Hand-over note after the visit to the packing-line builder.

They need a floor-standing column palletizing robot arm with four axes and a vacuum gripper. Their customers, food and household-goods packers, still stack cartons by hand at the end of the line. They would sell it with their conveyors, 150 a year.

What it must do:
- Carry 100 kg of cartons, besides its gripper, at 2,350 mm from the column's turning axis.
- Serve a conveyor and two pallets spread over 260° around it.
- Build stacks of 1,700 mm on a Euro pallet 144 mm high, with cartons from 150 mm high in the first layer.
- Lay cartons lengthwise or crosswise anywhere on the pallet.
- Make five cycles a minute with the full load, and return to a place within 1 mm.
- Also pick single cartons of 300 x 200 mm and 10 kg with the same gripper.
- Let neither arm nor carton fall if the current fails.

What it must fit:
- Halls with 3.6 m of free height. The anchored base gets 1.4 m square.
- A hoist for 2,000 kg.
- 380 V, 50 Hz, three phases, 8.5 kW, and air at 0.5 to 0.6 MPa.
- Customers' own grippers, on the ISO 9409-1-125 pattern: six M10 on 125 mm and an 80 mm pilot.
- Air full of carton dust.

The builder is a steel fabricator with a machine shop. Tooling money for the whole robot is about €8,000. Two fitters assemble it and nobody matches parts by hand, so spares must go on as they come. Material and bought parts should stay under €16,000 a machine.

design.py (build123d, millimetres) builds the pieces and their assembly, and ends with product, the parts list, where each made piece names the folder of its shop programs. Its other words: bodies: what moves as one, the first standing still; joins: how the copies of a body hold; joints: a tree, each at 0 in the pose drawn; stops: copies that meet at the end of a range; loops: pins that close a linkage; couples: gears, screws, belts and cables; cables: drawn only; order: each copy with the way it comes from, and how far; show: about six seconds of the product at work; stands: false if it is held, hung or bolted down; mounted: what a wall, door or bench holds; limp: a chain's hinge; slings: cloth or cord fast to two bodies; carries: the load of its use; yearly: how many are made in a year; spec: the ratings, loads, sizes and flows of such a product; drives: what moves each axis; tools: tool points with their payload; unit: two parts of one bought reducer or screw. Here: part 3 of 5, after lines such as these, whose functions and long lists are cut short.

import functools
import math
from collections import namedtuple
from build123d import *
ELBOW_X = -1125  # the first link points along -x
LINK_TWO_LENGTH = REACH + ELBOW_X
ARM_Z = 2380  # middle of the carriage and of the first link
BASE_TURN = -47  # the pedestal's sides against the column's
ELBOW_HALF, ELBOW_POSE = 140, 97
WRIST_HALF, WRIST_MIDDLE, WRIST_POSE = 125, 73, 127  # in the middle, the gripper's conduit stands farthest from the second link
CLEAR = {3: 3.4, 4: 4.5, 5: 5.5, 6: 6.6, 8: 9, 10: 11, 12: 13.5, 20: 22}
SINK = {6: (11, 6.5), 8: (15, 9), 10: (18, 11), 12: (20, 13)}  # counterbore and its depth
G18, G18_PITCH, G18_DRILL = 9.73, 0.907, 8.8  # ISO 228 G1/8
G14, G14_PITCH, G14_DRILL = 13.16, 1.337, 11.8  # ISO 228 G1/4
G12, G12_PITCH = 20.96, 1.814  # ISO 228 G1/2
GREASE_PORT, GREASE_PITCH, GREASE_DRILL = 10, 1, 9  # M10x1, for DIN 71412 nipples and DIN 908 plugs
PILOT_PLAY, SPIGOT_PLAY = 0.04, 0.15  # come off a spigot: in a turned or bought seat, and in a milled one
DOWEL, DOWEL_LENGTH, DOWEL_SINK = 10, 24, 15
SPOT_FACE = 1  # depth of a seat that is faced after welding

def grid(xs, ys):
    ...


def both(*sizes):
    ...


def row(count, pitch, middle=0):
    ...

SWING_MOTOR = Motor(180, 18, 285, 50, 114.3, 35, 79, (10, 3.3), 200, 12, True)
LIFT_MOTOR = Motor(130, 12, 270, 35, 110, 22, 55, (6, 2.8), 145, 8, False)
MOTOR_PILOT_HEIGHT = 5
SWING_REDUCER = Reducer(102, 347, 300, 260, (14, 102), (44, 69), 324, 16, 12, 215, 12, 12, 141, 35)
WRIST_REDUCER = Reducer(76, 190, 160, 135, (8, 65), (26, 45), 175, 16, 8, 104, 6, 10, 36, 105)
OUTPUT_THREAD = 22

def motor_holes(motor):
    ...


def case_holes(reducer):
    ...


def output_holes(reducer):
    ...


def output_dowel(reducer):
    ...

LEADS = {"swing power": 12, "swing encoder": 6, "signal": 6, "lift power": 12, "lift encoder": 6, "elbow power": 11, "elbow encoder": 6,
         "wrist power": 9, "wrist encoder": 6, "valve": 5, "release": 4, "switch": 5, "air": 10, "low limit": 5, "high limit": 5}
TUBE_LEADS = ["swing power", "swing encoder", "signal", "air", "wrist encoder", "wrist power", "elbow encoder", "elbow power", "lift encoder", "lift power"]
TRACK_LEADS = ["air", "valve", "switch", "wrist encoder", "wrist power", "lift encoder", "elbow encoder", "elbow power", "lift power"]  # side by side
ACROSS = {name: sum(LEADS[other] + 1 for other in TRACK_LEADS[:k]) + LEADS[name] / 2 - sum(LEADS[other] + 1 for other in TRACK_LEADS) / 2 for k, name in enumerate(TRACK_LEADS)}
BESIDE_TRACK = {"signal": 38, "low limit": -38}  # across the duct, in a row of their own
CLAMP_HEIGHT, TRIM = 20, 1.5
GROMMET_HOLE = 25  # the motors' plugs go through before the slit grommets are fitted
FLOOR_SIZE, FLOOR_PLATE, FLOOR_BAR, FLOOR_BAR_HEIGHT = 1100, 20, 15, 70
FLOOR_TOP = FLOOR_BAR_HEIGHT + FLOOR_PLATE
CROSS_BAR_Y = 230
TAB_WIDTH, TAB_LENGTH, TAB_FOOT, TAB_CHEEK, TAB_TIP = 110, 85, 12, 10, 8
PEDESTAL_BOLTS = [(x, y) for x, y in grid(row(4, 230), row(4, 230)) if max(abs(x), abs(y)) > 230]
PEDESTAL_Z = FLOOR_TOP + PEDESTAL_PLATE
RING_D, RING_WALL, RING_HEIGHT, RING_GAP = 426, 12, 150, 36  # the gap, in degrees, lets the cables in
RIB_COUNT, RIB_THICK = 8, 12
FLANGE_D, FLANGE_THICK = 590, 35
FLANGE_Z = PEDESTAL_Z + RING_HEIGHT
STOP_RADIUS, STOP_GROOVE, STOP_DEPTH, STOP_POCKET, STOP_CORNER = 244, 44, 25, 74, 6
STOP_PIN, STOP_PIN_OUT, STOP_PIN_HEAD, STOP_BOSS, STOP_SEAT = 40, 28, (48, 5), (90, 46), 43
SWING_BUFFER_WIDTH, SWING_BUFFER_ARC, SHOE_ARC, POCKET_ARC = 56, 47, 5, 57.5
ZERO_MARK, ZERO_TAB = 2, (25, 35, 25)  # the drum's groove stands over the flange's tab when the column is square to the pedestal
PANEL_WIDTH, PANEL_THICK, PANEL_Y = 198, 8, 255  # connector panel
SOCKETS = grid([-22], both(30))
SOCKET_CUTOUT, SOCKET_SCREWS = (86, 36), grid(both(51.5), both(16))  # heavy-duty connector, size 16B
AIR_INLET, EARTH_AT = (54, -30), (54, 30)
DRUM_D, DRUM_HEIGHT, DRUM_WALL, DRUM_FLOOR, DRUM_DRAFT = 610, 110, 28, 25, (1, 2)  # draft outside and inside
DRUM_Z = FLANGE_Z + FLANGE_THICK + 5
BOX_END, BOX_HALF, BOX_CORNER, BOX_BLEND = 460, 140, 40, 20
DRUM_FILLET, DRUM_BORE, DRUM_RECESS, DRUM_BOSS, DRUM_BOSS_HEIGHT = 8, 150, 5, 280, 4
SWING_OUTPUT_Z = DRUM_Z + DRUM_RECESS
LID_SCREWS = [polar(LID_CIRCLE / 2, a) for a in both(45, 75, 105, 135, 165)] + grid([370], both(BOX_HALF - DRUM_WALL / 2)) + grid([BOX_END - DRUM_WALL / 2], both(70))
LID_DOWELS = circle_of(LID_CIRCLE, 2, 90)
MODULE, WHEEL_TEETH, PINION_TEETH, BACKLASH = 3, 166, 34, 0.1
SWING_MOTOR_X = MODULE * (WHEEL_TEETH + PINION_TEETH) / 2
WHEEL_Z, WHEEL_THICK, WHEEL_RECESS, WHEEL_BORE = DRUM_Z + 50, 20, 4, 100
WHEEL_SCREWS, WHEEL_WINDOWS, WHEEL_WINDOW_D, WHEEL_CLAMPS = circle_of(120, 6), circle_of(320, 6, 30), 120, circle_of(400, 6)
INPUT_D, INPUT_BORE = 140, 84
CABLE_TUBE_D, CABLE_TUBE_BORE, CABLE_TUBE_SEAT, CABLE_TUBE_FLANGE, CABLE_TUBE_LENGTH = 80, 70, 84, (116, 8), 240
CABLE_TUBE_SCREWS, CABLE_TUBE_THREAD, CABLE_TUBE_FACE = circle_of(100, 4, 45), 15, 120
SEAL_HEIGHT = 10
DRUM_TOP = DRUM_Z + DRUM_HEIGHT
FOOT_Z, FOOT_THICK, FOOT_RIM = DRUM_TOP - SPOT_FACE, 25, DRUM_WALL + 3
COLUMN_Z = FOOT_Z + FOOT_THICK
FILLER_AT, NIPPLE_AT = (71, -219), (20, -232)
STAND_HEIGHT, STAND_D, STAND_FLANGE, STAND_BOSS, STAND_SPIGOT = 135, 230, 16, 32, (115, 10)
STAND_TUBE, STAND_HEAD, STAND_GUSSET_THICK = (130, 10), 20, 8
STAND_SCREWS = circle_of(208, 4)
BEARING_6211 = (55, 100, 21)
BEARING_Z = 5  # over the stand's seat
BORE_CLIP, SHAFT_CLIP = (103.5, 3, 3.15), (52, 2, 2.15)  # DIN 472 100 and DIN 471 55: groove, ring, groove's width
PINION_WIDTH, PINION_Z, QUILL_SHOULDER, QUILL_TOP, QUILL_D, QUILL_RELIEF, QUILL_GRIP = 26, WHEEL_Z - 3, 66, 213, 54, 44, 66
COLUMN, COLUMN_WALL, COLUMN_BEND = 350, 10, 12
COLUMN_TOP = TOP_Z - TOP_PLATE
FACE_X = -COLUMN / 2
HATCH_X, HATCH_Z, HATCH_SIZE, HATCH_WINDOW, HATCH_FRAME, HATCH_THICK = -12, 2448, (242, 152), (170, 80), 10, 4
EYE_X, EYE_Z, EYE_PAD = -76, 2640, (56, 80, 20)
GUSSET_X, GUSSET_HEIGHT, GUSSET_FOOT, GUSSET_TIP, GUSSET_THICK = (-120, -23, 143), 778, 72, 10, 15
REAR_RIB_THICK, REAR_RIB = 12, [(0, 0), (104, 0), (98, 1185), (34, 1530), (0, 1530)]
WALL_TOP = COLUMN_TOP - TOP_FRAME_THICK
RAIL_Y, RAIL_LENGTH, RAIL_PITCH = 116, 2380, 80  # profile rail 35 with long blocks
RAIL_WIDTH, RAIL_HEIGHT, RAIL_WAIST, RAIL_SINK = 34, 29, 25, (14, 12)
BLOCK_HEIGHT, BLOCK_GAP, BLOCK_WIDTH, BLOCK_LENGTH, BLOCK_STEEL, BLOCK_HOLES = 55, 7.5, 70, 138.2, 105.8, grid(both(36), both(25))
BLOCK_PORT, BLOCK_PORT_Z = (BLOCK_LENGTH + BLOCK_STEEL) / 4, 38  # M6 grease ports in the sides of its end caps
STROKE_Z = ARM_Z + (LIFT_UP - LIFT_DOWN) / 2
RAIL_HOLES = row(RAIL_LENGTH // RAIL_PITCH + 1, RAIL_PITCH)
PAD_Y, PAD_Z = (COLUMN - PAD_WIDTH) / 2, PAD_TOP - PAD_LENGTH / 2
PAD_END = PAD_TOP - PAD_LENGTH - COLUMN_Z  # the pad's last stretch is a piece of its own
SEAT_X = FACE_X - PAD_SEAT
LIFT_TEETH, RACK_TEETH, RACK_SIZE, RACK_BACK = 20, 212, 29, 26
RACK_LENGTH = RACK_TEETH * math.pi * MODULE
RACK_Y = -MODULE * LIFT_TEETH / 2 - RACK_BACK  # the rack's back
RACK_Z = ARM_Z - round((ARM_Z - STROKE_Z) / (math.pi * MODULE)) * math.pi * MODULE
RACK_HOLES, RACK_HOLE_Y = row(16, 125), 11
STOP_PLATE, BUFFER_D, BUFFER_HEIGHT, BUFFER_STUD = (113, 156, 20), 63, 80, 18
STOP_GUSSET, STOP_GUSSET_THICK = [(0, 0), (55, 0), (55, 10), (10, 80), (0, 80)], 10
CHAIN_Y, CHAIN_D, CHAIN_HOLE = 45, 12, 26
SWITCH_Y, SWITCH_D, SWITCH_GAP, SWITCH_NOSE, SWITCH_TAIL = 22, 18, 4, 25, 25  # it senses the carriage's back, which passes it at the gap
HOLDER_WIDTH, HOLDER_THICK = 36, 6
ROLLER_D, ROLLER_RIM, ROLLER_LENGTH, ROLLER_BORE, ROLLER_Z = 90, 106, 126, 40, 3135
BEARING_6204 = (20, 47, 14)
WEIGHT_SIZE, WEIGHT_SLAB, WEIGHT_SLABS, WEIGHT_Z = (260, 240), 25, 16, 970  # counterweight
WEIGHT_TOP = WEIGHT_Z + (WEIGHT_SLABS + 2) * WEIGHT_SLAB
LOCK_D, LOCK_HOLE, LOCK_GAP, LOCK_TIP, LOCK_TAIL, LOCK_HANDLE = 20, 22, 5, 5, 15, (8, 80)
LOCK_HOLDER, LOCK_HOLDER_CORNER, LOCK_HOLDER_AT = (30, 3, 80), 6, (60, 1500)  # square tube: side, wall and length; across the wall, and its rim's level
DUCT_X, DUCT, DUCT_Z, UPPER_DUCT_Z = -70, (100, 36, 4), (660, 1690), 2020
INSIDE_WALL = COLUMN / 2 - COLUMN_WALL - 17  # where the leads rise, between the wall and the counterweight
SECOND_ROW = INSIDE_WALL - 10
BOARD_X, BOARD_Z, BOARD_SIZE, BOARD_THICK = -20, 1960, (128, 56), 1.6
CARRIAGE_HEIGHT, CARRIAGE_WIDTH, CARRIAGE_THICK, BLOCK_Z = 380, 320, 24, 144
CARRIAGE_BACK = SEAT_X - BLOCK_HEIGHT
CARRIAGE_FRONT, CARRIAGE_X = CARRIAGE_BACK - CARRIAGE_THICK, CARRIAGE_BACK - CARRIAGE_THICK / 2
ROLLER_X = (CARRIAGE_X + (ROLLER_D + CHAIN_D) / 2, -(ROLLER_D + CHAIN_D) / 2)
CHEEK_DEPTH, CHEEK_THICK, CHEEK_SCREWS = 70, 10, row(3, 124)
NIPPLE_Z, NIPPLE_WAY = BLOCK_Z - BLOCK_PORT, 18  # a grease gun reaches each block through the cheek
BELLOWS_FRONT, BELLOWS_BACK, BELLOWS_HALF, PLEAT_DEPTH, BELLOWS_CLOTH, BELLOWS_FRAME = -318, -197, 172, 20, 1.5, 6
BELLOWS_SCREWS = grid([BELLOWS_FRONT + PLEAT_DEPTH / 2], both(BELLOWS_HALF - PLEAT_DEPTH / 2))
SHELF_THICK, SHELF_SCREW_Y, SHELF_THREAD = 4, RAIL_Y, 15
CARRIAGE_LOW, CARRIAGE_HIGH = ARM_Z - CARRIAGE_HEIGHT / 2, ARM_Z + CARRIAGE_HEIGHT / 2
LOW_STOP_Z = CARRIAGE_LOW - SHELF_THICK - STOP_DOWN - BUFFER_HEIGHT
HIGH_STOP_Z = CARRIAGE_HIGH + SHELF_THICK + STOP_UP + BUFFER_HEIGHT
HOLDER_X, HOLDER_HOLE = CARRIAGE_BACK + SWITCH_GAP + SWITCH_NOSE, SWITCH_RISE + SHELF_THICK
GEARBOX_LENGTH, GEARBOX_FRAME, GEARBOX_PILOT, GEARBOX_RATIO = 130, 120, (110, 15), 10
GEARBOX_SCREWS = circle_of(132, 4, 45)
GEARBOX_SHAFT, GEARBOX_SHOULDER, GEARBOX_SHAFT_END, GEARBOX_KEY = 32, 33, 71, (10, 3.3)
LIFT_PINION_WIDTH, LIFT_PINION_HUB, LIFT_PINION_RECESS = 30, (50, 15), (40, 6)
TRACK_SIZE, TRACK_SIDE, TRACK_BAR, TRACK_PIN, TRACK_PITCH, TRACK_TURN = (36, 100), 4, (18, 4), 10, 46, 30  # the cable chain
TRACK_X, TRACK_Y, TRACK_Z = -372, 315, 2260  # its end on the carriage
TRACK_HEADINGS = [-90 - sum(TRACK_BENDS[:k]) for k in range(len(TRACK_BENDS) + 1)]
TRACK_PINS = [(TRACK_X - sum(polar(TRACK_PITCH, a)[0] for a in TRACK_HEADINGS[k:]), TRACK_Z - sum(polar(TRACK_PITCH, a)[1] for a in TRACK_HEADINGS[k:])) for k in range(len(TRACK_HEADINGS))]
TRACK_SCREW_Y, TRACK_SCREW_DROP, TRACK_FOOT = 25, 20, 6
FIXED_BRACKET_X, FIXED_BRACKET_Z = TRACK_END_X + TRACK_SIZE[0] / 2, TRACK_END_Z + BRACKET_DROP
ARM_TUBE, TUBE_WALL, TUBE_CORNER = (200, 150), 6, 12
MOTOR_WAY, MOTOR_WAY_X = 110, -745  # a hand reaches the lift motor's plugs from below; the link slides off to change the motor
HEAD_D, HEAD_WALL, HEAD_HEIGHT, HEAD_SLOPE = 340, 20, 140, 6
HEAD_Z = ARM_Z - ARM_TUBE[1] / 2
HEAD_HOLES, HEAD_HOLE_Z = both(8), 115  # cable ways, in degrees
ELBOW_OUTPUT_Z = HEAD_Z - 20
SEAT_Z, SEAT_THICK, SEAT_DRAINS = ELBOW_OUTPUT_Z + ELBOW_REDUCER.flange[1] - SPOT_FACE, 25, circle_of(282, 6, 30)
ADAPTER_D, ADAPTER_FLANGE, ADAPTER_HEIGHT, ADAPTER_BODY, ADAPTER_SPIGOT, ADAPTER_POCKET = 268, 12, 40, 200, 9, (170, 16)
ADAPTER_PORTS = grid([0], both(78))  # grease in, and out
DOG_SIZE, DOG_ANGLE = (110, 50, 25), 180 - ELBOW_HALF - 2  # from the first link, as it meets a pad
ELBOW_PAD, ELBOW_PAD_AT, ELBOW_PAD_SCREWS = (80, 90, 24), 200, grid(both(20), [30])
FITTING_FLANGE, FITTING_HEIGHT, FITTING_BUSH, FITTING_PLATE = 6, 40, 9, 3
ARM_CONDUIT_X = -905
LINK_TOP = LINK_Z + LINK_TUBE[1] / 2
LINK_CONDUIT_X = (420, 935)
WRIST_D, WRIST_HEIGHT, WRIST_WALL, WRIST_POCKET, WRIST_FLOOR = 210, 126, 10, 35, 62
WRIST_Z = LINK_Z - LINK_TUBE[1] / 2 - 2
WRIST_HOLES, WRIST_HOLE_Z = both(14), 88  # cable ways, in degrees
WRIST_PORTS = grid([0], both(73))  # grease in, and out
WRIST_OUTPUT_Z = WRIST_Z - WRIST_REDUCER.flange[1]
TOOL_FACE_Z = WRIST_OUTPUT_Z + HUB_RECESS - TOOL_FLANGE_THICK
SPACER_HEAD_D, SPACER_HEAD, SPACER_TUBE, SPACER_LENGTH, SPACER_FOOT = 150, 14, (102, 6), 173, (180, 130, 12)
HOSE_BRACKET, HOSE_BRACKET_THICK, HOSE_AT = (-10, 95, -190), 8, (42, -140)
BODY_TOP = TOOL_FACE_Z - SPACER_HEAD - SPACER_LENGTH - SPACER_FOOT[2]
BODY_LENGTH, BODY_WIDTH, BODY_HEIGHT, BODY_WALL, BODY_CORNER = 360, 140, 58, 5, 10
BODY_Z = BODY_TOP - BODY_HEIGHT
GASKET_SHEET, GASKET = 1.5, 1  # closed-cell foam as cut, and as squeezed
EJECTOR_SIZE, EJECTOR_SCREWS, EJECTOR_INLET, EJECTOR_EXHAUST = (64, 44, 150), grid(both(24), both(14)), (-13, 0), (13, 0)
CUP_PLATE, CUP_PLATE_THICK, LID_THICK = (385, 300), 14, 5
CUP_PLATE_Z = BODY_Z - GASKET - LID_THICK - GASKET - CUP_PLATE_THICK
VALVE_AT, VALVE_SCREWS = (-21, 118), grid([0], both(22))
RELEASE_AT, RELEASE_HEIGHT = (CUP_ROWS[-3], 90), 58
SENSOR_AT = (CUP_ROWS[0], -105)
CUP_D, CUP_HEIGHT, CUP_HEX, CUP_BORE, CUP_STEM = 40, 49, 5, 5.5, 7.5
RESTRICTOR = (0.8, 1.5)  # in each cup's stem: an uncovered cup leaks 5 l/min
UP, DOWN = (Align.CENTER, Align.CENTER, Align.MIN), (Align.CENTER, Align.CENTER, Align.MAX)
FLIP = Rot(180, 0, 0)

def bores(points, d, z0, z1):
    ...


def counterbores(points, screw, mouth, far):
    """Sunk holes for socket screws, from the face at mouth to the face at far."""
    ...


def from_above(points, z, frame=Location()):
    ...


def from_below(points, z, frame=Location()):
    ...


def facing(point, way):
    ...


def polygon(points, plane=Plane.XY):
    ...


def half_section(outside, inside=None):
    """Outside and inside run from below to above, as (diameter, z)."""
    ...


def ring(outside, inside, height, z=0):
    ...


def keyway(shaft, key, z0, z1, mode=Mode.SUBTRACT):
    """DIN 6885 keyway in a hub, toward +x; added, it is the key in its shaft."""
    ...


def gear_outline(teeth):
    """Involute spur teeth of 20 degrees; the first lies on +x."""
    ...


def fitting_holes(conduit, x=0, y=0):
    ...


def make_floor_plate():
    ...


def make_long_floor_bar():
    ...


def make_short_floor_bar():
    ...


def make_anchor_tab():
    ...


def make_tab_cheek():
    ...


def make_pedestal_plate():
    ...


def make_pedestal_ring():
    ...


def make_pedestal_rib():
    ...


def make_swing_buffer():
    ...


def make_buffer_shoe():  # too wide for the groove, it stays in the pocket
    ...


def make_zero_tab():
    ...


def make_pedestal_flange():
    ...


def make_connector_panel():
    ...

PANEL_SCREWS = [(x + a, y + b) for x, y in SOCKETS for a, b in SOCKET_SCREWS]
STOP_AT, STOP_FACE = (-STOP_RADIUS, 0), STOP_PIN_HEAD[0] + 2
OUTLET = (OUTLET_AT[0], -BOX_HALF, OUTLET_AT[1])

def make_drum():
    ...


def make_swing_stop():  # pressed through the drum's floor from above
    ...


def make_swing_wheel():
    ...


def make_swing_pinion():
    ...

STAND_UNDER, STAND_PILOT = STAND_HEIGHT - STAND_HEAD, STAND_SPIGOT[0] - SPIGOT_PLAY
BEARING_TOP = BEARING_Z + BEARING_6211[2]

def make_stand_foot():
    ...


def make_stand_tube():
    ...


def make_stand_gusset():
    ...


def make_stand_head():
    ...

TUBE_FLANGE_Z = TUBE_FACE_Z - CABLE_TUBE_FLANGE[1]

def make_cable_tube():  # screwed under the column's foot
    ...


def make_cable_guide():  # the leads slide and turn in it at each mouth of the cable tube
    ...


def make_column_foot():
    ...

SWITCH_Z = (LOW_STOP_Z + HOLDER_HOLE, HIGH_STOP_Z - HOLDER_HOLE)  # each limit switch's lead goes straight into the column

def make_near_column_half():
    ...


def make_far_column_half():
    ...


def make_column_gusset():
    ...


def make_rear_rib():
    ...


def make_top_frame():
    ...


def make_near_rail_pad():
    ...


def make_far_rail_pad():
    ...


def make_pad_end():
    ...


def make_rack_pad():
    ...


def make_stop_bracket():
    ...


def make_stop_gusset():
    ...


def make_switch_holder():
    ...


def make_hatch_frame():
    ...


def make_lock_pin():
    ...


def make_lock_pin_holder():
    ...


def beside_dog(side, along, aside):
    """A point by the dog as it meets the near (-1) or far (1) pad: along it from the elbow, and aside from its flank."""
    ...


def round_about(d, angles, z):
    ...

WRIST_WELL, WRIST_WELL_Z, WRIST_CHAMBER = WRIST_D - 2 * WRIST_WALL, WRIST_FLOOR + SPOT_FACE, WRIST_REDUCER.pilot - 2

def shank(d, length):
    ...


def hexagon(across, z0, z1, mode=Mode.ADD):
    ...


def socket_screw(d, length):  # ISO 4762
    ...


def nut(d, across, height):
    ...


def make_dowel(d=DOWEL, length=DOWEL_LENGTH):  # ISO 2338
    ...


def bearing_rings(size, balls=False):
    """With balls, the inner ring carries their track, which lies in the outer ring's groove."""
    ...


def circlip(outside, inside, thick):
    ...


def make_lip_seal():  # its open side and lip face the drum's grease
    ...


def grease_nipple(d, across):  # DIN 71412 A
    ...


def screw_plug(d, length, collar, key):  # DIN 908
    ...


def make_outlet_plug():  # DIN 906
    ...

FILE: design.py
def make_air_inlet():  # bulkhead union: a hose goes into each end
    with BuildPart() as union:
        add(ring(G14, 10, 28, -28))
        add(nut(10, 19, 8))
        add(ring(17, 10, 24))
    return union.part


def standoff(height):
    with BuildPart() as piece:
        hexagon(5.5, 0, height)
        Cylinder(1.5, 6, align=DOWN)
        bores([(0, 0)], 3, height - 6, height)
    return piece.part


def make_buffer():
    with BuildPart() as buffer:
        revolve(half_section(shank(12, BUFFER_STUD) + [(BUFFER_D, 0), (BUFFER_D, BUFFER_HEIGHT - 3), (BUFFER_D - 6, BUFFER_HEIGHT)]), Axis.Z)
    return buffer.part


def make_limit_switch():
    with BuildPart() as switch:
        revolve(half_section([(12, -SWITCH_TAIL), (12, 10 - SWITCH_TAIL), (SWITCH_D, 10 - SWITCH_TAIL), (SWITCH_D, SWITCH_NOSE - 1), (16, SWITCH_NOSE)]), Axis.Z)
    return switch.part


def make_hoist_ring():
    with BuildPart() as link:
        with BuildSketch(Plane.XY.offset(15)):
            with Locations((0, -32)):
                SlotOverall(88, 54, rotation=90)
                SlotOverall(62, 28, rotation=90, mode=Mode.SUBTRACT)
        extrude(amount=13)
        fillet(link.edges().filter_by(Plane.XY), 6)
    with BuildPart() as hoist:
        revolve(half_section(shank(16, 18) + [(38, 0), (38, 8), (30, 12), (26, 34), (16, 40)]), Axis.Z)
        hexagon(34, 0, 8)
        add(link.part)
    return hoist.part


ANCHOR_HEIGHT, CLEVIS_HEIGHT = 48, 66


def make_chain_anchor():
    with BuildPart() as anchor:
        revolve(half_section(shank(12, 24) + [(20, 0), (20, ANCHOR_HEIGHT - 4), (14, ANCHOR_HEIGHT)]), Axis.Z)
        hexagon(21, 0, 10)
        with Locations((0, 0, ANCHOR_HEIGHT)):
            Box(24, CHAIN_D + 1, 20, align=DOWN, mode=Mode.SUBTRACT)
    return anchor.part


def make_chain_clevis():
    with BuildPart() as clevis:
        add(nut(20, 30, 32))
        with Locations((0, 0, 32)):
            Cylinder(14, CLEVIS_HEIGHT - 32, align=UP)
        with Locations((0, 0, CLEVIS_HEIGHT)):
            Box(32, CHAIN_D + 1, 20, align=DOWN, mode=Mode.SUBTRACT)
    return clevis.part


SOCKET_FLANGE, SOCKET_TAIL = 5, 22


def make_base_socket():
    with BuildPart() as socket:
        Box(113, 45, SOCKET_FLANGE, align=UP)
        Box(92, 43, 28, align=UP)
        Box(SOCKET_CUTOUT[0] - 4, SOCKET_CUTOUT[1] - 3, SOCKET_TAIL, align=DOWN)
        with Locations((0, 0, 28)):
            Box(84, 35, 14, align=DOWN, mode=Mode.SUBTRACT)
        bores(grid(row(12, 6.4), both(10)), 3, 4, 14)
        bores(SOCKET_SCREWS, CLEAR[4], 0, SOCKET_FLANGE)
    return socket.part


@functools.cache
def conduit_fitting(conduit):
    with BuildPart() as fitting:
        with BuildSketch():
            RectangleRounded(conduit.flange, conduit.flange, 8)
        extrude(amount=FITTING_FLANGE)
        revolve(half_section([(conduit.hole - 0.5, -FITTING_BUSH), (conduit.hole - 0.5, 0), (conduit.collar - 6, 0), (conduit.collar - 6, 14), (conduit.collar, 18),
                              (conduit.collar, FITTING_HEIGHT - 3), (conduit.collar - 3, FITTING_HEIGHT)]), Axis.Z)
        bores([(0, 0)], conduit.bore, -FITTING_BUSH, FITTING_HEIGHT)
        bores([(0, 0)], conduit.d + 0.5, 20, FITTING_HEIGHT)
        bores(fitting_holes(conduit), CLEAR[5], 0, FITTING_FLANGE)
    return fitting.part


@functools.cache
def grommet(wall):  # its groove lies under z = 0
    lip, low = GROMMET_HOLE + 5, -wall
    with BuildPart() as piece:
        revolve(half_section([(GROMMET_HOLE, low - 2), (lip, low), (GROMMET_HOLE, low), (GROMMET_HOLE, 0), (lip, 0), (GROMMET_HOLE, 2)], [(14, low - 2), (14, 2)]), Axis.Z)
    return piece.part


def edge_trim(size, corner, wall):  # round a window in a wall that lies under z = 0
    with BuildPart() as trim:
        with BuildSketch(Plane.XY.offset(TRIM)):
            RectangleRounded(size[0] + 4 * TRIM, size[1] + 4 * TRIM, corner + 2 * TRIM)
            RectangleRounded(size[0] - 2 * TRIM, size[1] - 2 * TRIM, corner - TRIM, mode=Mode.SUBTRACT)
        extrude(amount=-wall - 2 * TRIM)
        with BuildSketch():
            Rectangle(2 * size[0], 2 * size[1])
            RectangleRounded(*size, corner, mode=Mode.SUBTRACT)
        extrude(amount=-wall, mode=Mode.SUBTRACT)
    return trim.part


def make_duct_clamp():  # its collar lies on the duct's rim and carries the leads; the column's wall lies at y = 0
    with BuildPart() as clamp:
        Box(DUCT[0] - 2 * DUCT[2], DUCT[1] - DUCT[2], CLAMP_HEIGHT, align=(Align.CENTER, Align.MAX, Align.MAX))
        Box(*DUCT, align=(Align.CENTER, Align.MAX, Align.MIN))
        for name in TRACK_LEADS:
            if name in TUBE_LEADS:
                bores([(ACROSS[name], INSIDE_WALL + COLUMN_WALL - COLUMN / 2)], LEADS[name], -CLAMP_HEIGHT, DUCT[2])
        for name, x in BESIDE_TRACK.items():
            bores([(x, SECOND_ROW + COLUMN_WALL - COLUMN / 2)], LEADS[name], -CLAMP_HEIGHT, DUCT[2])
    return clamp.part


# ---------------------------------------------------------------- guides, bellows and cable chain
def rail_section(play):
    w, waist, h = RAIL_WIDTH / 2 + play, RAIL_WAIST / 2 + play, RAIL_HEIGHT
    half = [(w, -play), (w, 0.45 * h), (waist, 0.58 * h), (waist, 0.68 * h), (w, 0.8 * h), (w, 0.95 * h + play), (w - 0.05 * h, h + play)]
    return polygon(half + [(-y, z) for y, z in half[::-1]], Plane.YZ)


@functools.cache
def make_rail():
    with BuildPart() as rail:
        extrude(rail_section(0), RAIL_LENGTH / 2, both=True)
        bores(grid(RAIL_HOLES, [0]), CLEAR[8], 0, RAIL_HEIGHT)
        bores(grid(RAIL_HOLES, [0]), RAIL_SINK[0], RAIL_HEIGHT - RAIL_SINK[1], RAIL_HEIGHT)
    return rail.part


BLOCK_PORTS = [((u, side * (BLOCK_WIDTH / 2 - 1), BLOCK_PORT_Z), (0, side, 0)) for u in both(BLOCK_PORT) for side in (-1, 1)]


@functools.cache
def make_rail_block():
    with BuildPart() as block:
        with Locations((0, 0, BLOCK_GAP)):
            Box(BLOCK_STEEL, BLOCK_WIDTH, BLOCK_HEIGHT - BLOCK_GAP, align=UP)
            Box(BLOCK_LENGTH, BLOCK_WIDTH - 2, BLOCK_HEIGHT - BLOCK_GAP - 2.5, align=UP)
        extrude(rail_section(0.15), BLOCK_LENGTH, both=True, mode=Mode.SUBTRACT)
        bores(BLOCK_HOLES, 8, BLOCK_HEIGHT - 12, BLOCK_HEIGHT)
        with Locations(*[facing(mouth, way) for mouth, way in BLOCK_PORTS]):
            Cylinder(3, 7, align=DOWN, mode=Mode.SUBTRACT)
    return block.part


def make_rack():  # its back lies on y = 0, a gap at x = 0
    pitch, flank = math.pi * MODULE, math.tan(math.radians(20))
    tooth = [(side * (pitch / 4 - BACKLASH / 2 - rise * flank), RACK_BACK + rise) for side, rise in ((-1, -1.25 * MODULE), (-1, MODULE), (1, MODULE), (1, -1.25 * MODULE))]
    teeth = [(middle + x, y) for middle in row(RACK_TEETH, pitch) for x, y in tooth]
    root = RACK_BACK - 1.25 * MODULE
    with BuildPart() as rack:
        extrude(polygon([(-RACK_LENGTH / 2, 0), (-RACK_LENGTH / 2, root), *teeth, (RACK_LENGTH / 2, root), (RACK_LENGTH / 2, 0)]), RACK_SIZE, dir=(0, 0, 1))
        counterbores(grid(RACK_HOLES, [RACK_HOLE_Y]), 8, RACK_SIZE, 0)
    return rack.part


def bellows_section(z, inset, wall):
    front, half = BELLOWS_FRONT + inset, BELLOWS_HALF - inset
    side = [(BELLOWS_BACK, half - wall), (BELLOWS_BACK, half), (front, half)]
    return polygon([(front + wall, half - wall), *side, *[(x, -y) for x, y in side[::-1]], (front + wall, wall - half)], Plane.XY.offset(z))

def bellows(height, pleats):
    """Pleated cloth, open toward the column."""
    pitches = [pitch for count, pitch in pleats for _ in range(count)]
    stretch = height / sum(pitches)
    levels = [stretch * (sum(pitches[:k // 2]) + k % 2 * pitches[min(k // 2, len(pitches) - 1)] / 2) for k in range(2 * len(pitches) + 1)]
    with BuildPart() as cover:
        loft([bellows_section(z, k % 2 * (PLEAT_DEPTH - BELLOWS_CLOTH), BELLOWS_CLOTH * 2) for k, z in enumerate(levels)], ruled=True)
    return cover.part


def make_bellows_frame():
    with BuildPart() as frame:
        extrude(bellows_section(0, 0, PLEAT_DEPTH), BELLOWS_FRAME, dir=(0, 0, 1))
        bores(BELLOWS_SCREWS, 5, 0, BELLOWS_FRAME)
    return frame.part


LOWER_FRAMES, UPPER_FRAMES = (COLUMN_Z + SHELF_THICK, CARRIAGE_LOW - SHELF_THICK - BELLOWS_FRAME), (CARRIAGE_HIGH + SHELF_THICK, COLUMN_TOP - BELLOWS_FRAME)
LOWER_BELLOWS, UPPER_BELLOWS = (top - bottom - BELLOWS_FRAME for bottom, top in (LOWER_FRAMES, UPPER_FRAMES))
TRACK_FEET = {-1: TRACK_SCREW_DROP, 1: TRACK_PITCH - TRACK_SCREW_DROP}  # the fixed and the moving end link: side of the foot, and where its screws go


@functools.cache
def track_link(foot=0):
    """A link of the cable chain, along x: cheeks with eyes at 0, and inner cheeks with pins a pitch on. An end link has a foot in place of one pair."""
    (depth, width), radius = TRACK_SIZE, TRACK_SIZE[0] / 2
    inside = width / 2 - 2 * TRACK_SIDE
    with BuildSketch() as outer:
        Rectangle(TRACK_PITCH if foot > 0 else TRACK_PITCH - radius + 2, depth, align=(Align.MIN, Align.CENTER))
        if foot >= 0:
            Circle(radius)
            Circle(TRACK_PIN / 2 + 0.05, mode=Mode.SUBTRACT)
        if foot <= 0:
            with Locations((TRACK_PITCH, 0)):
                Circle(radius + 0.5, mode=Mode.SUBTRACT)
    with BuildSketch() as inner:
        with Locations((TRACK_PITCH, 0)):
            Rectangle(TRACK_PITCH if foot < 0 else TRACK_PITCH - radius - 1, depth, align=(Align.MAX, Align.CENTER))
            if foot <= 0:
                Circle(radius)
    with BuildPart() as link:
        extrude(Pos(0, 0, width / 2 - TRACK_SIDE) * outer.sketch, TRACK_SIDE)
        extrude(Pos(0, 0, inside) * inner.sketch, TRACK_SIDE - 0.1)
        with Locations((TRACK_PITCH / 2, 0, inside)):
            Box(TRACK_PITCH - depth - 2, depth, 2 * TRACK_SIDE, align=UP)
        if foot <= 0:
            with Locations((TRACK_PITCH, 0, inside)):
                Cylinder(TRACK_PIN / 2, 2 * TRACK_SIDE, align=UP)
        mirror(about=Plane.XY)
        with Locations(*grid([radius + 2], both(radius - TRACK_BAR[1] / 2))):
            Box(*TRACK_BAR, 2 * inside, align=(Align.MIN, Align.CENTER, Align.CENTER))
        if foot:
            with Locations((TRACK_FEET[foot], foot * (radius - TRACK_FOOT / 2))):
                Box(14, TRACK_FOOT, 2 * inside)
            with Locations(*[facing(mouth, (0, foot, 0)) for mouth in track_threads(foot)]):
                Cylinder(3, TRACK_FOOT, align=DOWN, mode=Mode.SUBTRACT)
    return link.part


def track_threads(foot):
    return [(TRACK_FEET[foot], foot * TRACK_SIZE[0] / 2, z) for z in both(TRACK_SCREW_Y)]


# ---------------------------------------------------------------- servo motors: the flange's face lies on z = 0, the shaft points down
def brake_span(motor):
    return motor.body - 62, motor.body - 12


def plug_mouths(motor):
    """Where the power lead and the encoder lead leave, and their way."""
    top = motor.body + motor.cap
    if motor.angled:
        return ((0.56 * motor.frame, -0.15 * motor.frame, motor.body + 18), (1, 0, 0)), ((0.42 * motor.frame, 0.13 * motor.frame, top - 14), (1, 0, 0))
    return ((0.38 * motor.frame, 0, top), (0, 0, 1)), ((-0.05 * motor.frame, 0, top + 24), (0, 0, 1))


def motor_case(motor):
    rotor, end = 0.5 * motor.frame, brake_span(motor)[0] - 12
    with BuildPart() as case:
        with BuildSketch():
            RectangleRounded(motor.frame, motor.frame, 0.11 * motor.frame)
        extrude(amount=motor.flange)
        for z0, z1, step in ((0, 30, 0), (30, end - 10, 1.5), (end - 10, motor.body, 0)):  # front shield, stator, rear shield
            with BuildSketch(Plane.XY.offset(z0)):
                RegularPolygon(motor.frame / 2 - 1 - step, 8, major_radius=False, rotation=22.5)
                fillet(vertices(), 10)
            extrude(amount=z1 - z0)
        revolve(half_section([(motor.pilot - PILOT_PLAY - 1, -MOTOR_PILOT_HEIGHT), (motor.pilot - PILOT_PLAY, 0.5 - MOTOR_PILOT_HEIGHT), (motor.pilot - PILOT_PLAY, 0)]), Axis.Z)
        cap, top = 0.6 * motor.frame, motor.body + motor.cap
        revolve(half_section([(cap + 6, motor.body), (cap + 6, motor.body + 5), (cap, motor.body + 5), (cap, top - 5), (cap - 10, top)]), Axis.Z)
        for (mouth, way), d, length in zip(plug_mouths(motor), (24, 18), (motor.cap + 2, 0.25 * motor.frame)):
            with Locations(facing(mouth, way)):
                Cylinder(d / 2, length if motor.angled or d > 20 else 26, align=DOWN)
        if motor.angled:  # the power plug's foot
            with Locations((0.35 * motor.frame, -0.15 * motor.frame, motor.body)):
                Box(26, 28, 32, align=UP)
        bores(motor_holes(motor), CLEAR[motor.screw], 0, motor.flange)
        bores([(0, 0)], motor.shaft + 0.1, -MOTOR_PILOT_HEIGHT, motor.body)
        bores([(0, 0)], rotor + 2, 24, end)
        bores([(0, 0)], 0.45 * motor.frame, motor.body, top - 6)
        bores([(0, 0)], 0.75 * motor.frame, *brake_span(motor))
    return case.part


def motor_rotor(motor):
    shaft, rotor, end = motor.shaft - 0.02, 0.5 * motor.frame, brake_span(motor)[0] - 12
    with BuildPart() as piece:
        revolve(half_section([(shaft - 2, -motor.shaft_length), (shaft, 1 - motor.shaft_length), (shaft, 24.1), (shaft + 10, 24.1), (shaft + 10, 30), (rotor, 30), (rotor, end - 6), (shaft + 10, end - 6),
                              (shaft + 10, end - 0.1), (shaft, end - 0.1), (shaft, motor.body - 1), (9, motor.body - 1), (9, motor.body + 16)]), Axis.Z)
        keyway(motor.shaft, motor.key, 3 - motor.shaft_length, -14, Mode.ADD)
        bores([(0, 0)], 6, -motor.shaft_length, 16 - motor.shaft_length)
    return piece.part


def motor_brake(motor):
    z0, z1 = brake_span(motor)
    return ring(0.75 * motor.frame, motor.shaft + 0.2, z1 - z0, z0)


def motor_encoder(motor):
    return ring(0.45 * motor.frame, 9.2, 22, motor.body)


# ---------------------------------------------------------------- reducers: the output face lies on z = 0
def main_bearing_spans(reducer):
    return [(reducer.case[0] + 6, reducer.case[0] + 18), (reducer.case[1] - 18, reducer.case[1] - 6)]


def reducer_case(reducer, tapped=False):
    (z0, z1), (f0, f1), pilot = reducer.case, reducer.flange, reducer.pilot - PILOT_PLAY
    with BuildPart() as case:
        revolve(half_section([(pilot - 2, z0), (pilot, z0 + 1), (pilot, f0), (reducer.outside, f0), (reducer.outside, f1), (pilot, f1), (pilot, z1 - 1), (pilot - 2, z1)], [(reducer.hub + 0.2, z0), (reducer.hub + 0.2, z1)]), Axis.Z)
        for span in main_bearing_spans(reducer):
            bores([(0, 0)], reducer.hub + 14, *span)
        bores(case_holes(reducer), reducer.screw if tapped else CLEAR[reducer.screw], f0, f1)
    return case.part


def main_bearing(reducer):
    return ring(reducer.hub + 14, reducer.hub - 10, 12)


def reducer_output(reducer, hollow=False):
    hub, end = reducer.hub - PILOT_PLAY, reducer.case[1]
    rear = [] if reducer.length == end else [(0.82 * reducer.hub, end), (0.82 * reducer.hub, reducer.length)]
    with BuildPart() as output:
        revolve(half_section([(hub - 2, 0), (hub, 1), (hub, end), *rear]), Axis.Z)
        for z0, z1 in main_bearing_spans(reducer):
            add(ring(reducer.hub + 2, reducer.hub - 10.1, z1 - z0 + 0.1, z0 - 0.05), mode=Mode.SUBTRACT)
        bores([(0, 0)], reducer.bore, 0 if hollow else 25, reducer.length)
        bores(output_holes(reducer), reducer.out_screw, 0, OUTPUT_THREAD)
        if reducer is not WRIST_REDUCER:
            bores(output_dowel(reducer), DOWEL, 0, DOWEL_LENGTH / 2)
    return output.part


INPUT_RISE = WHEEL_Z + WHEEL_RECESS - SWING_OUTPUT_Z


def make_swing_reducer_input():  # the hollow centre gear; it stands out of the output face
    with BuildPart() as sleeve:
        d = INPUT_D - PILOT_PLAY
        revolve(half_section([(d - 2, -INPUT_RISE), (d, 1 - INPUT_RISE), (d, 0), (SWING_REDUCER.bore - 0.1, 0), (SWING_REDUCER.bore - 0.1, SWING_REDUCER.length)], [(INPUT_BORE, -INPUT_RISE), (INPUT_BORE, SWING_REDUCER.length)]), Axis.Z)
        bores(WHEEL_SCREWS, 8, -INPUT_RISE, 18 - INPUT_RISE)
    return sleeve.part


INPUT_TAIL = 18


def input_gear(motor, reducer):
    """The reducer's sun gear, in the motor's coordinates: keyed on its shaft, and drawn on by a screw."""
    end = -motor.shaft_length
    with BuildPart() as gear:
        revolve(half_section([(20, end - INPUT_TAIL), (20, end - 6), (reducer.bore - 1, end - 6), (reducer.bore - 1, -10)]), Axis.Z)
        bores([(0, 0)], motor.shaft, end, 0)
        bores([(0, 0)], CLEAR[6], end - INPUT_TAIL, end)
        keyway(motor.shaft, motor.key, end, 0)
    return gear.part


def make_lift_gearbox():  # its mounting face lies on z = 0
    pilot = GEARBOX_PILOT[0] - PILOT_PLAY
    with BuildPart() as case:
        revolve(half_section([(pilot - 2, -GEARBOX_PILOT[1]), (pilot, 1 - GEARBOX_PILOT[1]), (pilot, 0), (115, 0), (115, GEARBOX_LENGTH)]), Axis.Z)
        for z, size in ((0, GEARBOX_FRAME), (GEARBOX_LENGTH - 20, LIFT_MOTOR.frame)):
            with BuildSketch(Plane.XY.offset(z)):
                RectangleRounded(size, size, 14)
            extrude(amount=20)
        bores([(0, 0)], 40.1, -GEARBOX_PILOT[1], GEARBOX_LENGTH)
        bores([(0, 0)], 45.1, -GEARBOX_PILOT[1], 25)
        bores([(0, 0)], 96, 25, 65)
        bores([(0, 0)], 52, 80, 92)
        bores([(0, 0)], LIFT_MOTOR.pilot, GEARBOX_LENGTH - 7, GEARBOX_LENGTH)
        bores(GEARBOX_SCREWS, 8, 0, 18)
        bores(motor_holes(LIFT_MOTOR), 8, GEARBOX_LENGTH - 16, GEARBOX_LENGTH)
    return case.part


def make_lift_gearbox_output():  # planet carrier and shaft
    shaft = GEARBOX_SHAFT - 0.02
    with BuildPart() as output:
        revolve(half_section([(shaft - 2, -GEARBOX_SHAFT_END), (shaft, 1 - GEARBOX_SHAFT_END), (shaft, -GEARBOX_SHOULDER), (45, -GEARBOX_SHOULDER), (45, 25.1), (94, 25.1), (94, 64.9)]), Axis.Z)
        keyway(GEARBOX_SHAFT, GEARBOX_KEY, 2 - GEARBOX_SHAFT_END, -GEARBOX_SHOULDER - 2, Mode.ADD)
        bores([(0, 0)], 14.2, 40, 65)
        bores([(0, 0)], 10, -GEARBOX_SHAFT_END, 22 - GEARBOX_SHAFT_END)
    return output.part


def make_lift_gearbox_input():  # sun gear with its hub
    with BuildPart() as sun:
        revolve(half_section([(14, 40.1), (14, 66), (40, 66), (40, 80.1), (50, 80.1), (50, 91.9), (40, 91.9), (40, GEARBOX_LENGTH - 10)]), Axis.Z)
        bores([(0, 0)], LIFT_MOTOR.shaft, GEARBOX_LENGTH - LIFT_MOTOR.shaft_length - 1, GEARBOX_LENGTH)
        keyway(LIFT_MOTOR.shaft, LIFT_MOTOR.key, GEARBOX_LENGTH - LIFT_MOTOR.shaft_length, GEARBOX_LENGTH)
    return sun.part


LIFT_PINION_LENGTH = LIFT_PINION_WIDTH + LIFT_PINION_HUB[1]
LIFT_PINION_FLOOR = -GEARBOX_SHOULDER - LIFT_PINION_LENGTH + LIFT_PINION_RECESS[1]


def make_lift_pinion():
    with BuildPart() as pinion:
        extrude(gear_outline(LIFT_TEETH), LIFT_PINION_WIDTH, dir=(0, 0, 1))
        Cylinder(LIFT_PINION_HUB[0] / 2, LIFT_PINION_LENGTH, align=UP)
        bores([(0, 0)], GEARBOX_SHAFT, 0, LIFT_PINION_LENGTH)
        bores([(0, 0)], LIFT_PINION_RECESS[0], 0, LIFT_PINION_RECESS[1])
        keyway(GEARBOX_SHAFT, GEARBOX_KEY, 0, LIFT_PINION_LENGTH)
    return pinion.part


# ---------------------------------------------------------------- vacuum
@functools.cache
def make_suction_cup():  # 2.5 folds on its G1/8 stem
    fold = (CUP_HEIGHT - CUP_HEX - 7) / 2.6
    outside = [(CUP_D, -CUP_HEIGHT)]
    for k in (1, 0):
        z = -CUP_HEX - 7 - k * fold
        outside += [(24, z - fold), (CUP_D - 2, z - 0.55 * fold), (CUP_D - 2, z - 0.45 * fold)]
    outside += [(15, -CUP_HEX - 7)]
    with BuildPart() as cup:
        stem = [(CUP_BORE, -CUP_HEX - 7), (CUP_BORE, CUP_STEM - RESTRICTOR[1]), (RESTRICTOR[0], CUP_STEM - RESTRICTOR[1]), (RESTRICTOR[0], CUP_STEM)]
        revolve(half_section(outside + [(15, 0), (G18, 0), (G18, CUP_STEM)], [(d - 5, z) for d, z in outside] + stem), Axis.Z)
    return cup.part


def make_ejector():  # its face with inlet and exhaust lies on z = 0
    with BuildPart() as ejector:
        with BuildSketch():
            RectangleRounded(*EJECTOR_SIZE[:2], 4)
        extrude(amount=-EJECTOR_SIZE[2])
        bores([EJECTOR_INLET], G14, -10, 0)
        bores([EJECTOR_INLET], 5, -EJECTOR_SIZE[2] + 10, 0)  # nozzle
        bores([EJECTOR_EXHAUST], 19, -EJECTOR_SIZE[2], 0)  # suction port, diffuser and silencer
        bores([EJECTOR_EXHAUST], G12, -EJECTOR_SIZE[2], 10 - EJECTOR_SIZE[2])
        with Locations((0, EJECTOR_INLET[1], 12 - EJECTOR_SIZE[2])):
            Box(EJECTOR_EXHAUST[0] - EJECTOR_INLET[0], 4, 4, mode=Mode.SUBTRACT)
        bores(EJECTOR_SCREWS, 5, -12, 0)
    return ejector.part


def make_non_return_valve():
    with BuildPart() as valve:
        add(ring(G12, 14, 9, -9))
        add(nut(14, 24, 30))
    return valve.part


def make_release_valve():  # it lets air into the channels; its coil and inlet filter are on top
    with BuildPart() as valve:
        Cylinder(G14 / 2, LID_THICK, align=DOWN)
        hexagon(22, 0, 20)
        with Locations((0, 0, 20)):
            Cylinder(12, RELEASE_HEIGHT - 20, align=UP)
        bores([(0, 0)], 6, -LID_THICK, 12)
    return valve.part


VALVE_FOOT, VALVE_PORT_Z, VALVE_HEIGHT = 5, 45, 115


def make_vacuum_valve():  # upright, with push-in ports toward +x and its coil on top
    with BuildPart() as valve:
        Box(24, 56, VALVE_FOOT, align=UP)
        Box(40, 30, 80, align=UP)
        with Locations((0, 0, 80)):
            Box(30, 24, VALVE_HEIGHT - 80, align=UP)
        with Locations(*[facing((20, 0, z), (1, 0, 0)) for z in row(2, 24, VALVE_PORT_Z)]):
            Cylinder(8.5, 18, align=UP)
            Cylinder(5, 18, align=UP, mode=Mode.SUBTRACT)
        bores(VALVE_SCREWS, CLEAR[4], 0, VALVE_FOOT)
    return valve.part


SENSOR_Z, SENSOR_REACH = 26, 52


def make_vacuum_switch():  # on its elbow
    with BuildPart() as switch:
        revolve(half_section([(G18, -LID_THICK), (G18, 0), (12, 0), (12, SENSOR_Z + 7)]), Axis.Z)
        hexagon(14, 0, 6)
        with Locations(facing((0, 0, SENSOR_Z), (1, 0, 0))):
            Cylinder(5, SENSOR_REACH - 25, align=UP)
        with BuildSketch(Plane.YZ.offset(SENSOR_REACH)):
            with Locations((0, SENSOR_Z)):
                RectangleRounded(30, 30, 3)
        extrude(amount=-28)
        bores([(0, 0)], 4, -LID_THICK, SENSOR_Z)
    return switch.part


# ---------------------------------------------------------------- places
def frame_at(point, x, z):
    return Plane(point, x_dir=x, z_dir=z).location


def on_face(x, z=ARM_Z, y=0):
    """On the column's face: x up, y across, z toward the arm."""
    return frame_at((x, y, z), (0, 0, 1), (-1, 0, 0))


def on_side(side, x, y, z):
    """On the near (-1) or far (1) side: y up, z outward."""
    return frame_at((x, side * y, z), (-side, 0, 0), (0, side, 0))


def edge_on(point, along, up, thick):
    """A rib that stands on its x edge, in the middle of its thickness."""
    return frame_at(point, along, Vector(along).cross(Vector(up))) * Pos(0, 0, -thick / 2)


def turn(angle):
    return Rot(0, 0, angle)


X, Y, Z = (1, 0, 0), (0, 1, 0), (0, 0, 1)
SIDES = (-1, 1)
BASE = turn(BASE_TURN)
TABS = [BASE * turn(angle) * Pos(side * (FLOOR_SIZE / 2 - TAB_WIDTH * (0.5 + angle // 90 % 2)), FLOOR_SIZE / 2, 0) for angle in (0, 90, 180, 270) for side in SIDES]
PANEL = BASE * on_side(1, 0, PANEL_Y, PEDESTAL_Z + RING_HEIGHT / 2)
STOP_TRACK = BASE * Pos(0, 0, FLANGE_Z + FLANGE_THICK - STOP_DEPTH)
SWING_CASE, SWING_OUTPUT = BASE * Pos(0, 0, SWING_OUTPUT_Z) * FLIP, Pos(0, 0, SWING_OUTPUT_Z) * FLIP
STAND = Pos(SWING_MOTOR_X, 0, COLUMN_Z)
SWING_DRIVE = STAND * Pos(0, 0, STAND_HEIGHT) * turn(180)
PINION_TURN = turn(180 / PINION_TEETH)
STOPS = [Pos(FACE_X, 0, LOW_STOP_Z - STOP_PLATE[2]), Pos(FACE_X, 0, HIGH_STOP_Z)]
BUFFERS = [Pos(CARRIAGE_X, 0, LOW_STOP_Z), Pos(CARRIAGE_X, 0, HIGH_STOP_Z) * FLIP]
STOP_FACES = [(LOW_STOP_Z, 1), (HIGH_STOP_Z, -1)]  # each bracket's level, and its way to the carriage
HOLDERS = [frame_at((HOLDER_X + HOLDER_THICK, SWITCH_Y, z), (0, 0, way), (-1, 0, 0)) for z, way in STOP_FACES]
SWITCHES = [on_face(HOLDER_X, z, SWITCH_Y) for z in SWITCH_Z]
RAILS, RACK = [on_face(SEAT_X, STROKE_Z, y) for y in both(RAIL_Y)], on_face(SEAT_X, RACK_Z, RACK_Y)
HATCH = on_side(-1, HATCH_X, COLUMN / 2, HATCH_Z)
EYES = [on_side(side, EYE_X, COLUMN / 2, EYE_Z) for side in SIDES]
BOARD = on_side(1, BOARD_X, COLUMN / 2, BOARD_Z)
LOCK_RIM = Pos((COLUMN + LOCK_HOLDER[0]) / 2, *LOCK_HOLDER_AT)
LOCK = LOCK_RIM * Pos(0, 0, LOCK_HANDLE[0] / 2)
ROLLERS = [frame_at((x, 0, ROLLER_Z), X, Y) for x in ROLLER_X]
ROLLER_ENDS = [roller * flip for roller in ROLLERS for flip in (Location(), FLIP)]
WEIGHT_ENDS = [Pos(0, 0, WEIGHT_Z + WEIGHT_SLAB) * FLIP, Pos(0, 0, WEIGHT_TOP - WEIGHT_SLAB)]
CARRIAGE, GEARBOX = on_face(CARRIAGE_BACK), on_face(CARRIAGE_FRONT)
LIFT_TURN = turn(180 / LIFT_TEETH * (LIFT_TEETH % 4 != 0))
LIFT_DRIVE = GEARBOX * Pos(0, 0, GEARBOX_LENGTH)
CHEEKS = [frame_at((CARRIAGE_FRONT, side * CARRIAGE_WIDTH / 2, ARM_Z), X, (0, side, 0)) for side in SIDES]
SHELVES = (COLUMN_Z, CARRIAGE_LOW - SHELF_THICK, CARRIAGE_HIGH)
BRACKETS = [frame_at((FIXED_BRACKET_X, COLUMN / 2, FIXED_BRACKET_Z), X, Y), frame_at((TRACK_X + TRACK_SIZE[0] / 2, CARRIAGE_WIDTH / 2 + CHEEK_THICK, ARM_Z), X, Y)]
TRACK = [on_side(-1, x, -TRACK_Y, z) * turn(heading) * FLIP for (x, z), heading in zip(TRACK_PINS, TRACK_HEADINGS)]
TRACK_ENDS = {-1: TRACK[0], 1: TRACK[-1]}
ELBOW = Pos(ELBOW_X, 0, 0)
ELBOW_PADS = [ELBOW * Pos(*beside_dog(side, ELBOW_PAD_AT, ELBOW_PAD[1] / 2), HEAD_Z) * turn(side * (DOG_ANGLE - 90) + 90) * FLIP for side in SIDES]
ADAPTER = ELBOW * Pos(0, 0, SEAT_Z + SEAT_THICK - SPOT_FACE)
ELBOW_DRIVE, ELBOW_CASE = ADAPTER * Pos(0, 0, ADAPTER_HEIGHT), ELBOW * Pos(0, 0, ELBOW_OUTPUT_Z)
LINK = ELBOW * turn(180 + ELBOW_POSE)
WRIST = LINK * Pos(LINK_TWO_LENGTH, 0, 0)
WRIST_DRIVE, WRIST_CASE = WRIST * Pos(0, 0, WRIST_Z + WRIST_FLOOR) * turn(180), WRIST * Pos(0, 0, WRIST_OUTPUT_Z)
TOOL = WRIST * turn(WRIST_POSE)
SPACER_Z = BODY_TOP + SPACER_FOOT[2]
HOSE_Z = TOOL_FACE_Z - SPACER_HEAD + 3
LID_TOP = BODY_Z - GASKET
CAPS = [TOOL * frame_at((side * BODY_LENGTH / 2, 0, BODY_Z), (0, side, 0), (side, 0, 0)) for side in SIDES]
EJECTOR = CAPS[1] * Pos(0, BODY_HEIGHT / 2, 0)
VALVE = TOOL * Pos(*VALVE_AT, LID_TOP)
SENSOR = TOOL * Pos(*SENSOR_AT, LID_TOP) * turn(-50)
RELEASE = TOOL * Pos(*RELEASE_AT, LID_TOP)
BIG_FITTINGS = [Pos(ARM_CONDUIT_X, 0, ARM_Z + ARM_TUBE[1] / 2 + FITTING_PLATE), LINK * Pos(LINK_CONDUIT_X[0], 0, LINK_TOP + FITTING_PLATE)]
SMALL_FITTINGS = [LINK * Pos(LINK_CONDUIT_X[1], 0, LINK_TOP + FITTING_PLATE), TOOL * Pos(*HOSE_AT, HOSE_Z + HOSE_BRACKET_THICK)]
GROMMETS = [*[on_face(FACE_X, z, SWITCH_Y) for z in SWITCH_Z], *[WRIST * turn(180) * place for place in round_about(WRIST_D, WRIST_HOLES, WRIST_Z + WRIST_HOLE_Z)]]
HEAD_GROMMETS = [ELBOW * place for place in round_about(HEAD_D, HEAD_HOLES, HEAD_Z + HEAD_HOLE_Z)]
GREASE_PORTS = [from_above(ADAPTER_PORTS, ADAPTER_HEIGHT, ADAPTER), from_above(WRIST_PORTS, WRIST_Z + WRIST_WELL_Z, WRIST)]
BLOCK_NIPPLES = [on_side(side, SEAT_X - BLOCK_PORT_Z, RAIL_Y + BLOCK_WIDTH / 2 - 1, ARM_Z + u) for side in SIDES for u in both(NIPPLE_Z)]
SQUEEZED = Pos(0, 0, (GASKET - GASKET_SHEET) / 2)
GASKETS_Z = (CUP_PLATE_Z + CUP_PLATE_THICK, LID_TOP)
UNDER_ARM = Pos(MOTOR_WAY_X, 0, HEAD_Z) * FLIP


def on_each(frames, points, z):
    return [place for frame in frames for place in from_above(points, z, frame)]


if __name__ == "__main__":
    swing_bearing, roller_bearing = bearing_rings(BEARING_6211, balls=True), bearing_rings(BEARING_6204)
    assembly = Compound(children=[
        BASE * Pos(0, 0, FLOOR_BAR_HEIGHT) * make_floor_plate(),  # Floor plate-1
        *[BASE * Pos(0, y, FLOOR_BAR_HEIGHT / 2) * make_long_floor_bar() for y in both((FLOOR_SIZE - FLOOR_BAR) / 2)],  # Long floor bar
        *[BASE * turn(90) * Pos(0, y, FLOOR_BAR_HEIGHT / 2) * make_short_floor_bar() for y in both((FLOOR_SIZE - FLOOR_BAR) / 2, CROSS_BAR_Y)],  # Short floor bar
        *[tab * make_anchor_tab() for tab in TABS],  # Anchor tab
        *[tab * edge_on((x, 0, TAB_FOOT), Y, Z, TAB_CHEEK) * make_tab_cheek() for tab in TABS for x in both((TAB_WIDTH - TAB_CHEEK) / 2)],  # Tab cheek
        BASE * Pos(0, 0, FLOOR_TOP) * make_pedestal_plate(),  # Pedestal plate-1
        BASE * Pos(0, 0, PEDESTAL_Z) * turn(90 + RING_GAP / 2) * make_pedestal_ring(),  # Pedestal ring-1
        *[BASE * turn((k + 0.5) * 360 / RIB_COUNT) * edge_on((RING_D / 2, 0, PEDESTAL_Z), X, Z, RIB_THICK) * make_pedestal_rib() for k in range(RIB_COUNT)],  # Pedestal rib
        BASE * Pos(0, 0, FLANGE_Z) * make_pedestal_flange(),  # Pedestal flange-1
        BASE * turn(-90) * edge_on((FLANGE_D / 2, 0, FLANGE_Z), X, Z, ZERO_TAB[2]) * make_zero_tab(),  # Zero tab-1
        STOP_TRACK * make_swing_buffer(),  # Swing buffer-1
        *[STOP_TRACK * turn(angle) * make_buffer_shoe() for angle in both((SWING_BUFFER_ARC + SHOE_ARC) / 2)],  # Buffer shoe
        PANEL * make_connector_panel(),  # Connector panel-1
        *[place * make_base_socket() for place in from_above(SOCKETS, PANEL_THICK, PANEL)],  # Base socket
        *[place * socket_screw(4, 12) for place in from_above(PANEL_SCREWS, PANEL_THICK + SOCKET_FLANGE, PANEL)],  # Socket screw
        PANEL * Pos(*AIR_INLET, PANEL_THICK) * make_air_inlet(),  # Air inlet-1
        PANEL * Pos(*EARTH_AT, PANEL_THICK) * ring(16, 8.4, 1.6),  # Earth washer-1
        PANEL * Pos(*EARTH_AT, PANEL_THICK + 1.6) * socket_screw(8, 10),  # Earth screw-1
        *[place * socket_screw(20, 40) for place in from_above(PEDESTAL_BOLTS, PEDESTAL_Z, BASE)],  # Pedestal bolt
        SWING_CASE * reducer_case(SWING_REDUCER, tapped=True),  # Swing reducer case-1
        *[SWING_CASE * Pos(0, 0, z) * main_bearing(SWING_REDUCER) for z, _ in main_bearing_spans(SWING_REDUCER)],  # Swing main bearing
        SWING_OUTPUT * reducer_output(SWING_REDUCER, hollow=True),  # Swing reducer output-1
        SWING_OUTPUT * make_swing_reducer_input(),  # Swing reducer input-1
        *[place * socket_screw(12, 45) for place in from_above(case_holes(SWING_REDUCER), FLANGE_Z + FLANGE_THICK - SINK[12][1], BASE)],  # Swing case screw

        Pos(0, 0, DRUM_Z) * make_drum(),  # Drum-1
        Pos(*STOP_AT, DRUM_Z + STOP_SEAT) * make_swing_stop(),  # Swing stop-1
        Pos(0, 0, DRUM_Z) * facing(OUTLET, (0, -1, 0)) * make_outlet_plug(),  # Outlet plug-1
        Pos(*output_dowel(SWING_REDUCER)[0], SWING_OUTPUT_Z - DOWEL_LENGTH / 2) * make_dowel(),  # Drum dowel-1
        *[place * socket_screw(12, 45) for place in from_above(output_holes(SWING_REDUCER), DRUM_Z + DRUM_FLOOR + DRUM_BOSS_HEIGHT)],  # Drum screw
        Pos(0, 0, WHEEL_Z) * make_swing_wheel(),  # Swing wheel-1
        *[place * socket_screw(8, 30) for place in from_above(WHEEL_SCREWS, WHEEL_Z + WHEEL_THICK)],  # Wheel screw
        Pos(0, 0, WHEEL_Z + WHEEL_RECESS + SEAL_HEIGHT) * FLIP * make_lip_seal(),  # Lip seal-1
        Pos(0, 0, COLUMN_Z) * make_cable_tube(),  # Cable tube-1

        *[place * socket_screw(6, 20) for place in from_below(CABLE_TUBE_SCREWS, COLUMN_Z + TUBE_FLANGE_Z)],  # Tube screw
        *[place * make_cable_guide() for place in (Pos(0, 0, COLUMN_Z), Pos(0, 0, COLUMN_Z - CABLE_TUBE_LENGTH) * FLIP)],  # Cable guide
        STAND * make_stand_foot(),  # Stand foot-1
        STAND * Pos(0, 0, STAND_BOSS) * make_stand_tube(),  # Stand tube-1
        *[STAND * turn(angle) * edge_on((STAND_TUBE[0] / 2, 0, STAND_FLANGE), X, Z, STAND_GUSSET_THICK) * make_stand_gusset() for angle in both(45, 135)],  # Stand gusset
        STAND * Pos(0, 0, STAND_UNDER) * make_stand_head(),  # Stand head-1
        *[place * socket_screw(10, 35) for place in from_above(STAND_SCREWS, STAND_FLANGE, STAND)],  # Stand screw
        STAND * Pos(0, 0, BEARING_Z) * swing_bearing[0],  # Pinion bearing inner-1
        STAND * Pos(0, 0, BEARING_Z) * swing_bearing[1],  # Pinion bearing outer-1
        STAND * Pos(0, 0, BEARING_Z - BORE_CLIP[1]) * circlip(BORE_CLIP[0], 90, BORE_CLIP[1]),  # Bore circlip-1
        STAND * Pos(0, 0, BEARING_TOP) * circlip(64, SHAFT_CLIP[0], SHAFT_CLIP[1]),  # Shaft circlip-1
        Pos(SWING_MOTOR_X, 0, PINION_Z) * PINION_TURN * make_swing_pinion(),  # Swing pinion-1
        SWING_DRIVE * motor_case(SWING_MOTOR),  # Swing motor-1
        SWING_DRIVE * turn(180) * PINION_TURN * motor_rotor(SWING_MOTOR),  # Swing rotor-1
        SWING_DRIVE * motor_brake(SWING_MOTOR),  # Swing brake-1
        SWING_DRIVE * motor_encoder(SWING_MOTOR),  # Swing encoder-1
        *[place * socket_screw(12, 35) for place in from_above(motor_holes(SWING_MOTOR), SWING_MOTOR.flange, SWING_DRIVE)],  # Swing motor screw

        Pos(0, 0, FOOT_Z) * make_column_foot(),  # Column foot-1
        *[place * make_dowel() for place in from_above(LID_DOWELS, DRUM_TOP - DOWEL_LENGTH / 2)],  # Foot dowel
        *[place * socket_screw(12, 35) for place in from_above(LID_SCREWS, COLUMN_Z - SINK[12][1])],  # Foot screw
        *[place * grease_nipple(GREASE_PORT, 11) for place in (Pos(*NIPPLE_AT, COLUMN_Z), *[ports[0] for ports in GREASE_PORTS])],  # Grease nipple
        *[ports[1] * screw_plug(GREASE_PORT, 8, 14, 5) for ports in GREASE_PORTS],  # Vent plug
        Pos(*FILLER_AT, COLUMN_Z) * screw_plug(G14, 12, 18, 6),  # Filler plug-1
        Location() * make_near_column_half(),  # Near column half-1
        Location() * make_far_column_half(),  # Far column half-1
        *[edge_on((x, side * COLUMN / 2, COLUMN_Z), (0, side, 0), Z, GUSSET_THICK) * make_column_gusset() for side in SIDES for x in GUSSET_X],  # Column gusset
        *[edge_on((COLUMN / 2, y, COLUMN_Z), X, Z, REAR_RIB_THICK) * make_rear_rib() for y in both(BOX_HALF - REAR_RIB_THICK / 2)],  # Rear rib
        LOCK_RIM * make_lock_pin_holder(),  # Lock pin holder-1
        LOCK * make_lock_pin(),  # Lock pin-1
        LOCK * facing((0, -LOCK_HANDLE[1] / 2, 0), Y) * make_dowel(*LOCK_HANDLE),  # Lock pin handle-1
        Pos(0, 0, WALL_TOP) * make_top_frame(),  # Top frame-1
        on_face(FACE_X, PAD_Z, -PAD_Y) * make_near_rail_pad(),  # Near rail pad-1
        on_face(FACE_X, PAD_Z, PAD_Y) * make_far_rail_pad(),  # Far rail pad-1
        *[on_face(FACE_X, COLUMN_Z + PAD_END / 2, y) * make_pad_end() for y in both(PAD_Y)],  # Pad end
        on_face(FACE_X, RACK_Z, RACK_Y) * make_rack_pad(),  # Rack pad-1
        *[place * make_stop_bracket() for place in STOPS],  # Stop bracket
        *[edge_on((FACE_X, y, z), (-1, 0, 0), (0, 0, way), STOP_GUSSET_THICK) * make_stop_gusset() for y in both((STOP_PLATE[1] - STOP_GUSSET_THICK) / 2) for z, way in STOP_FACES],  # Stop gusset
        *[place * make_switch_holder() for place in HOLDERS],  # Switch holder
        HATCH * make_hatch_frame(),  # Hatch frame-1
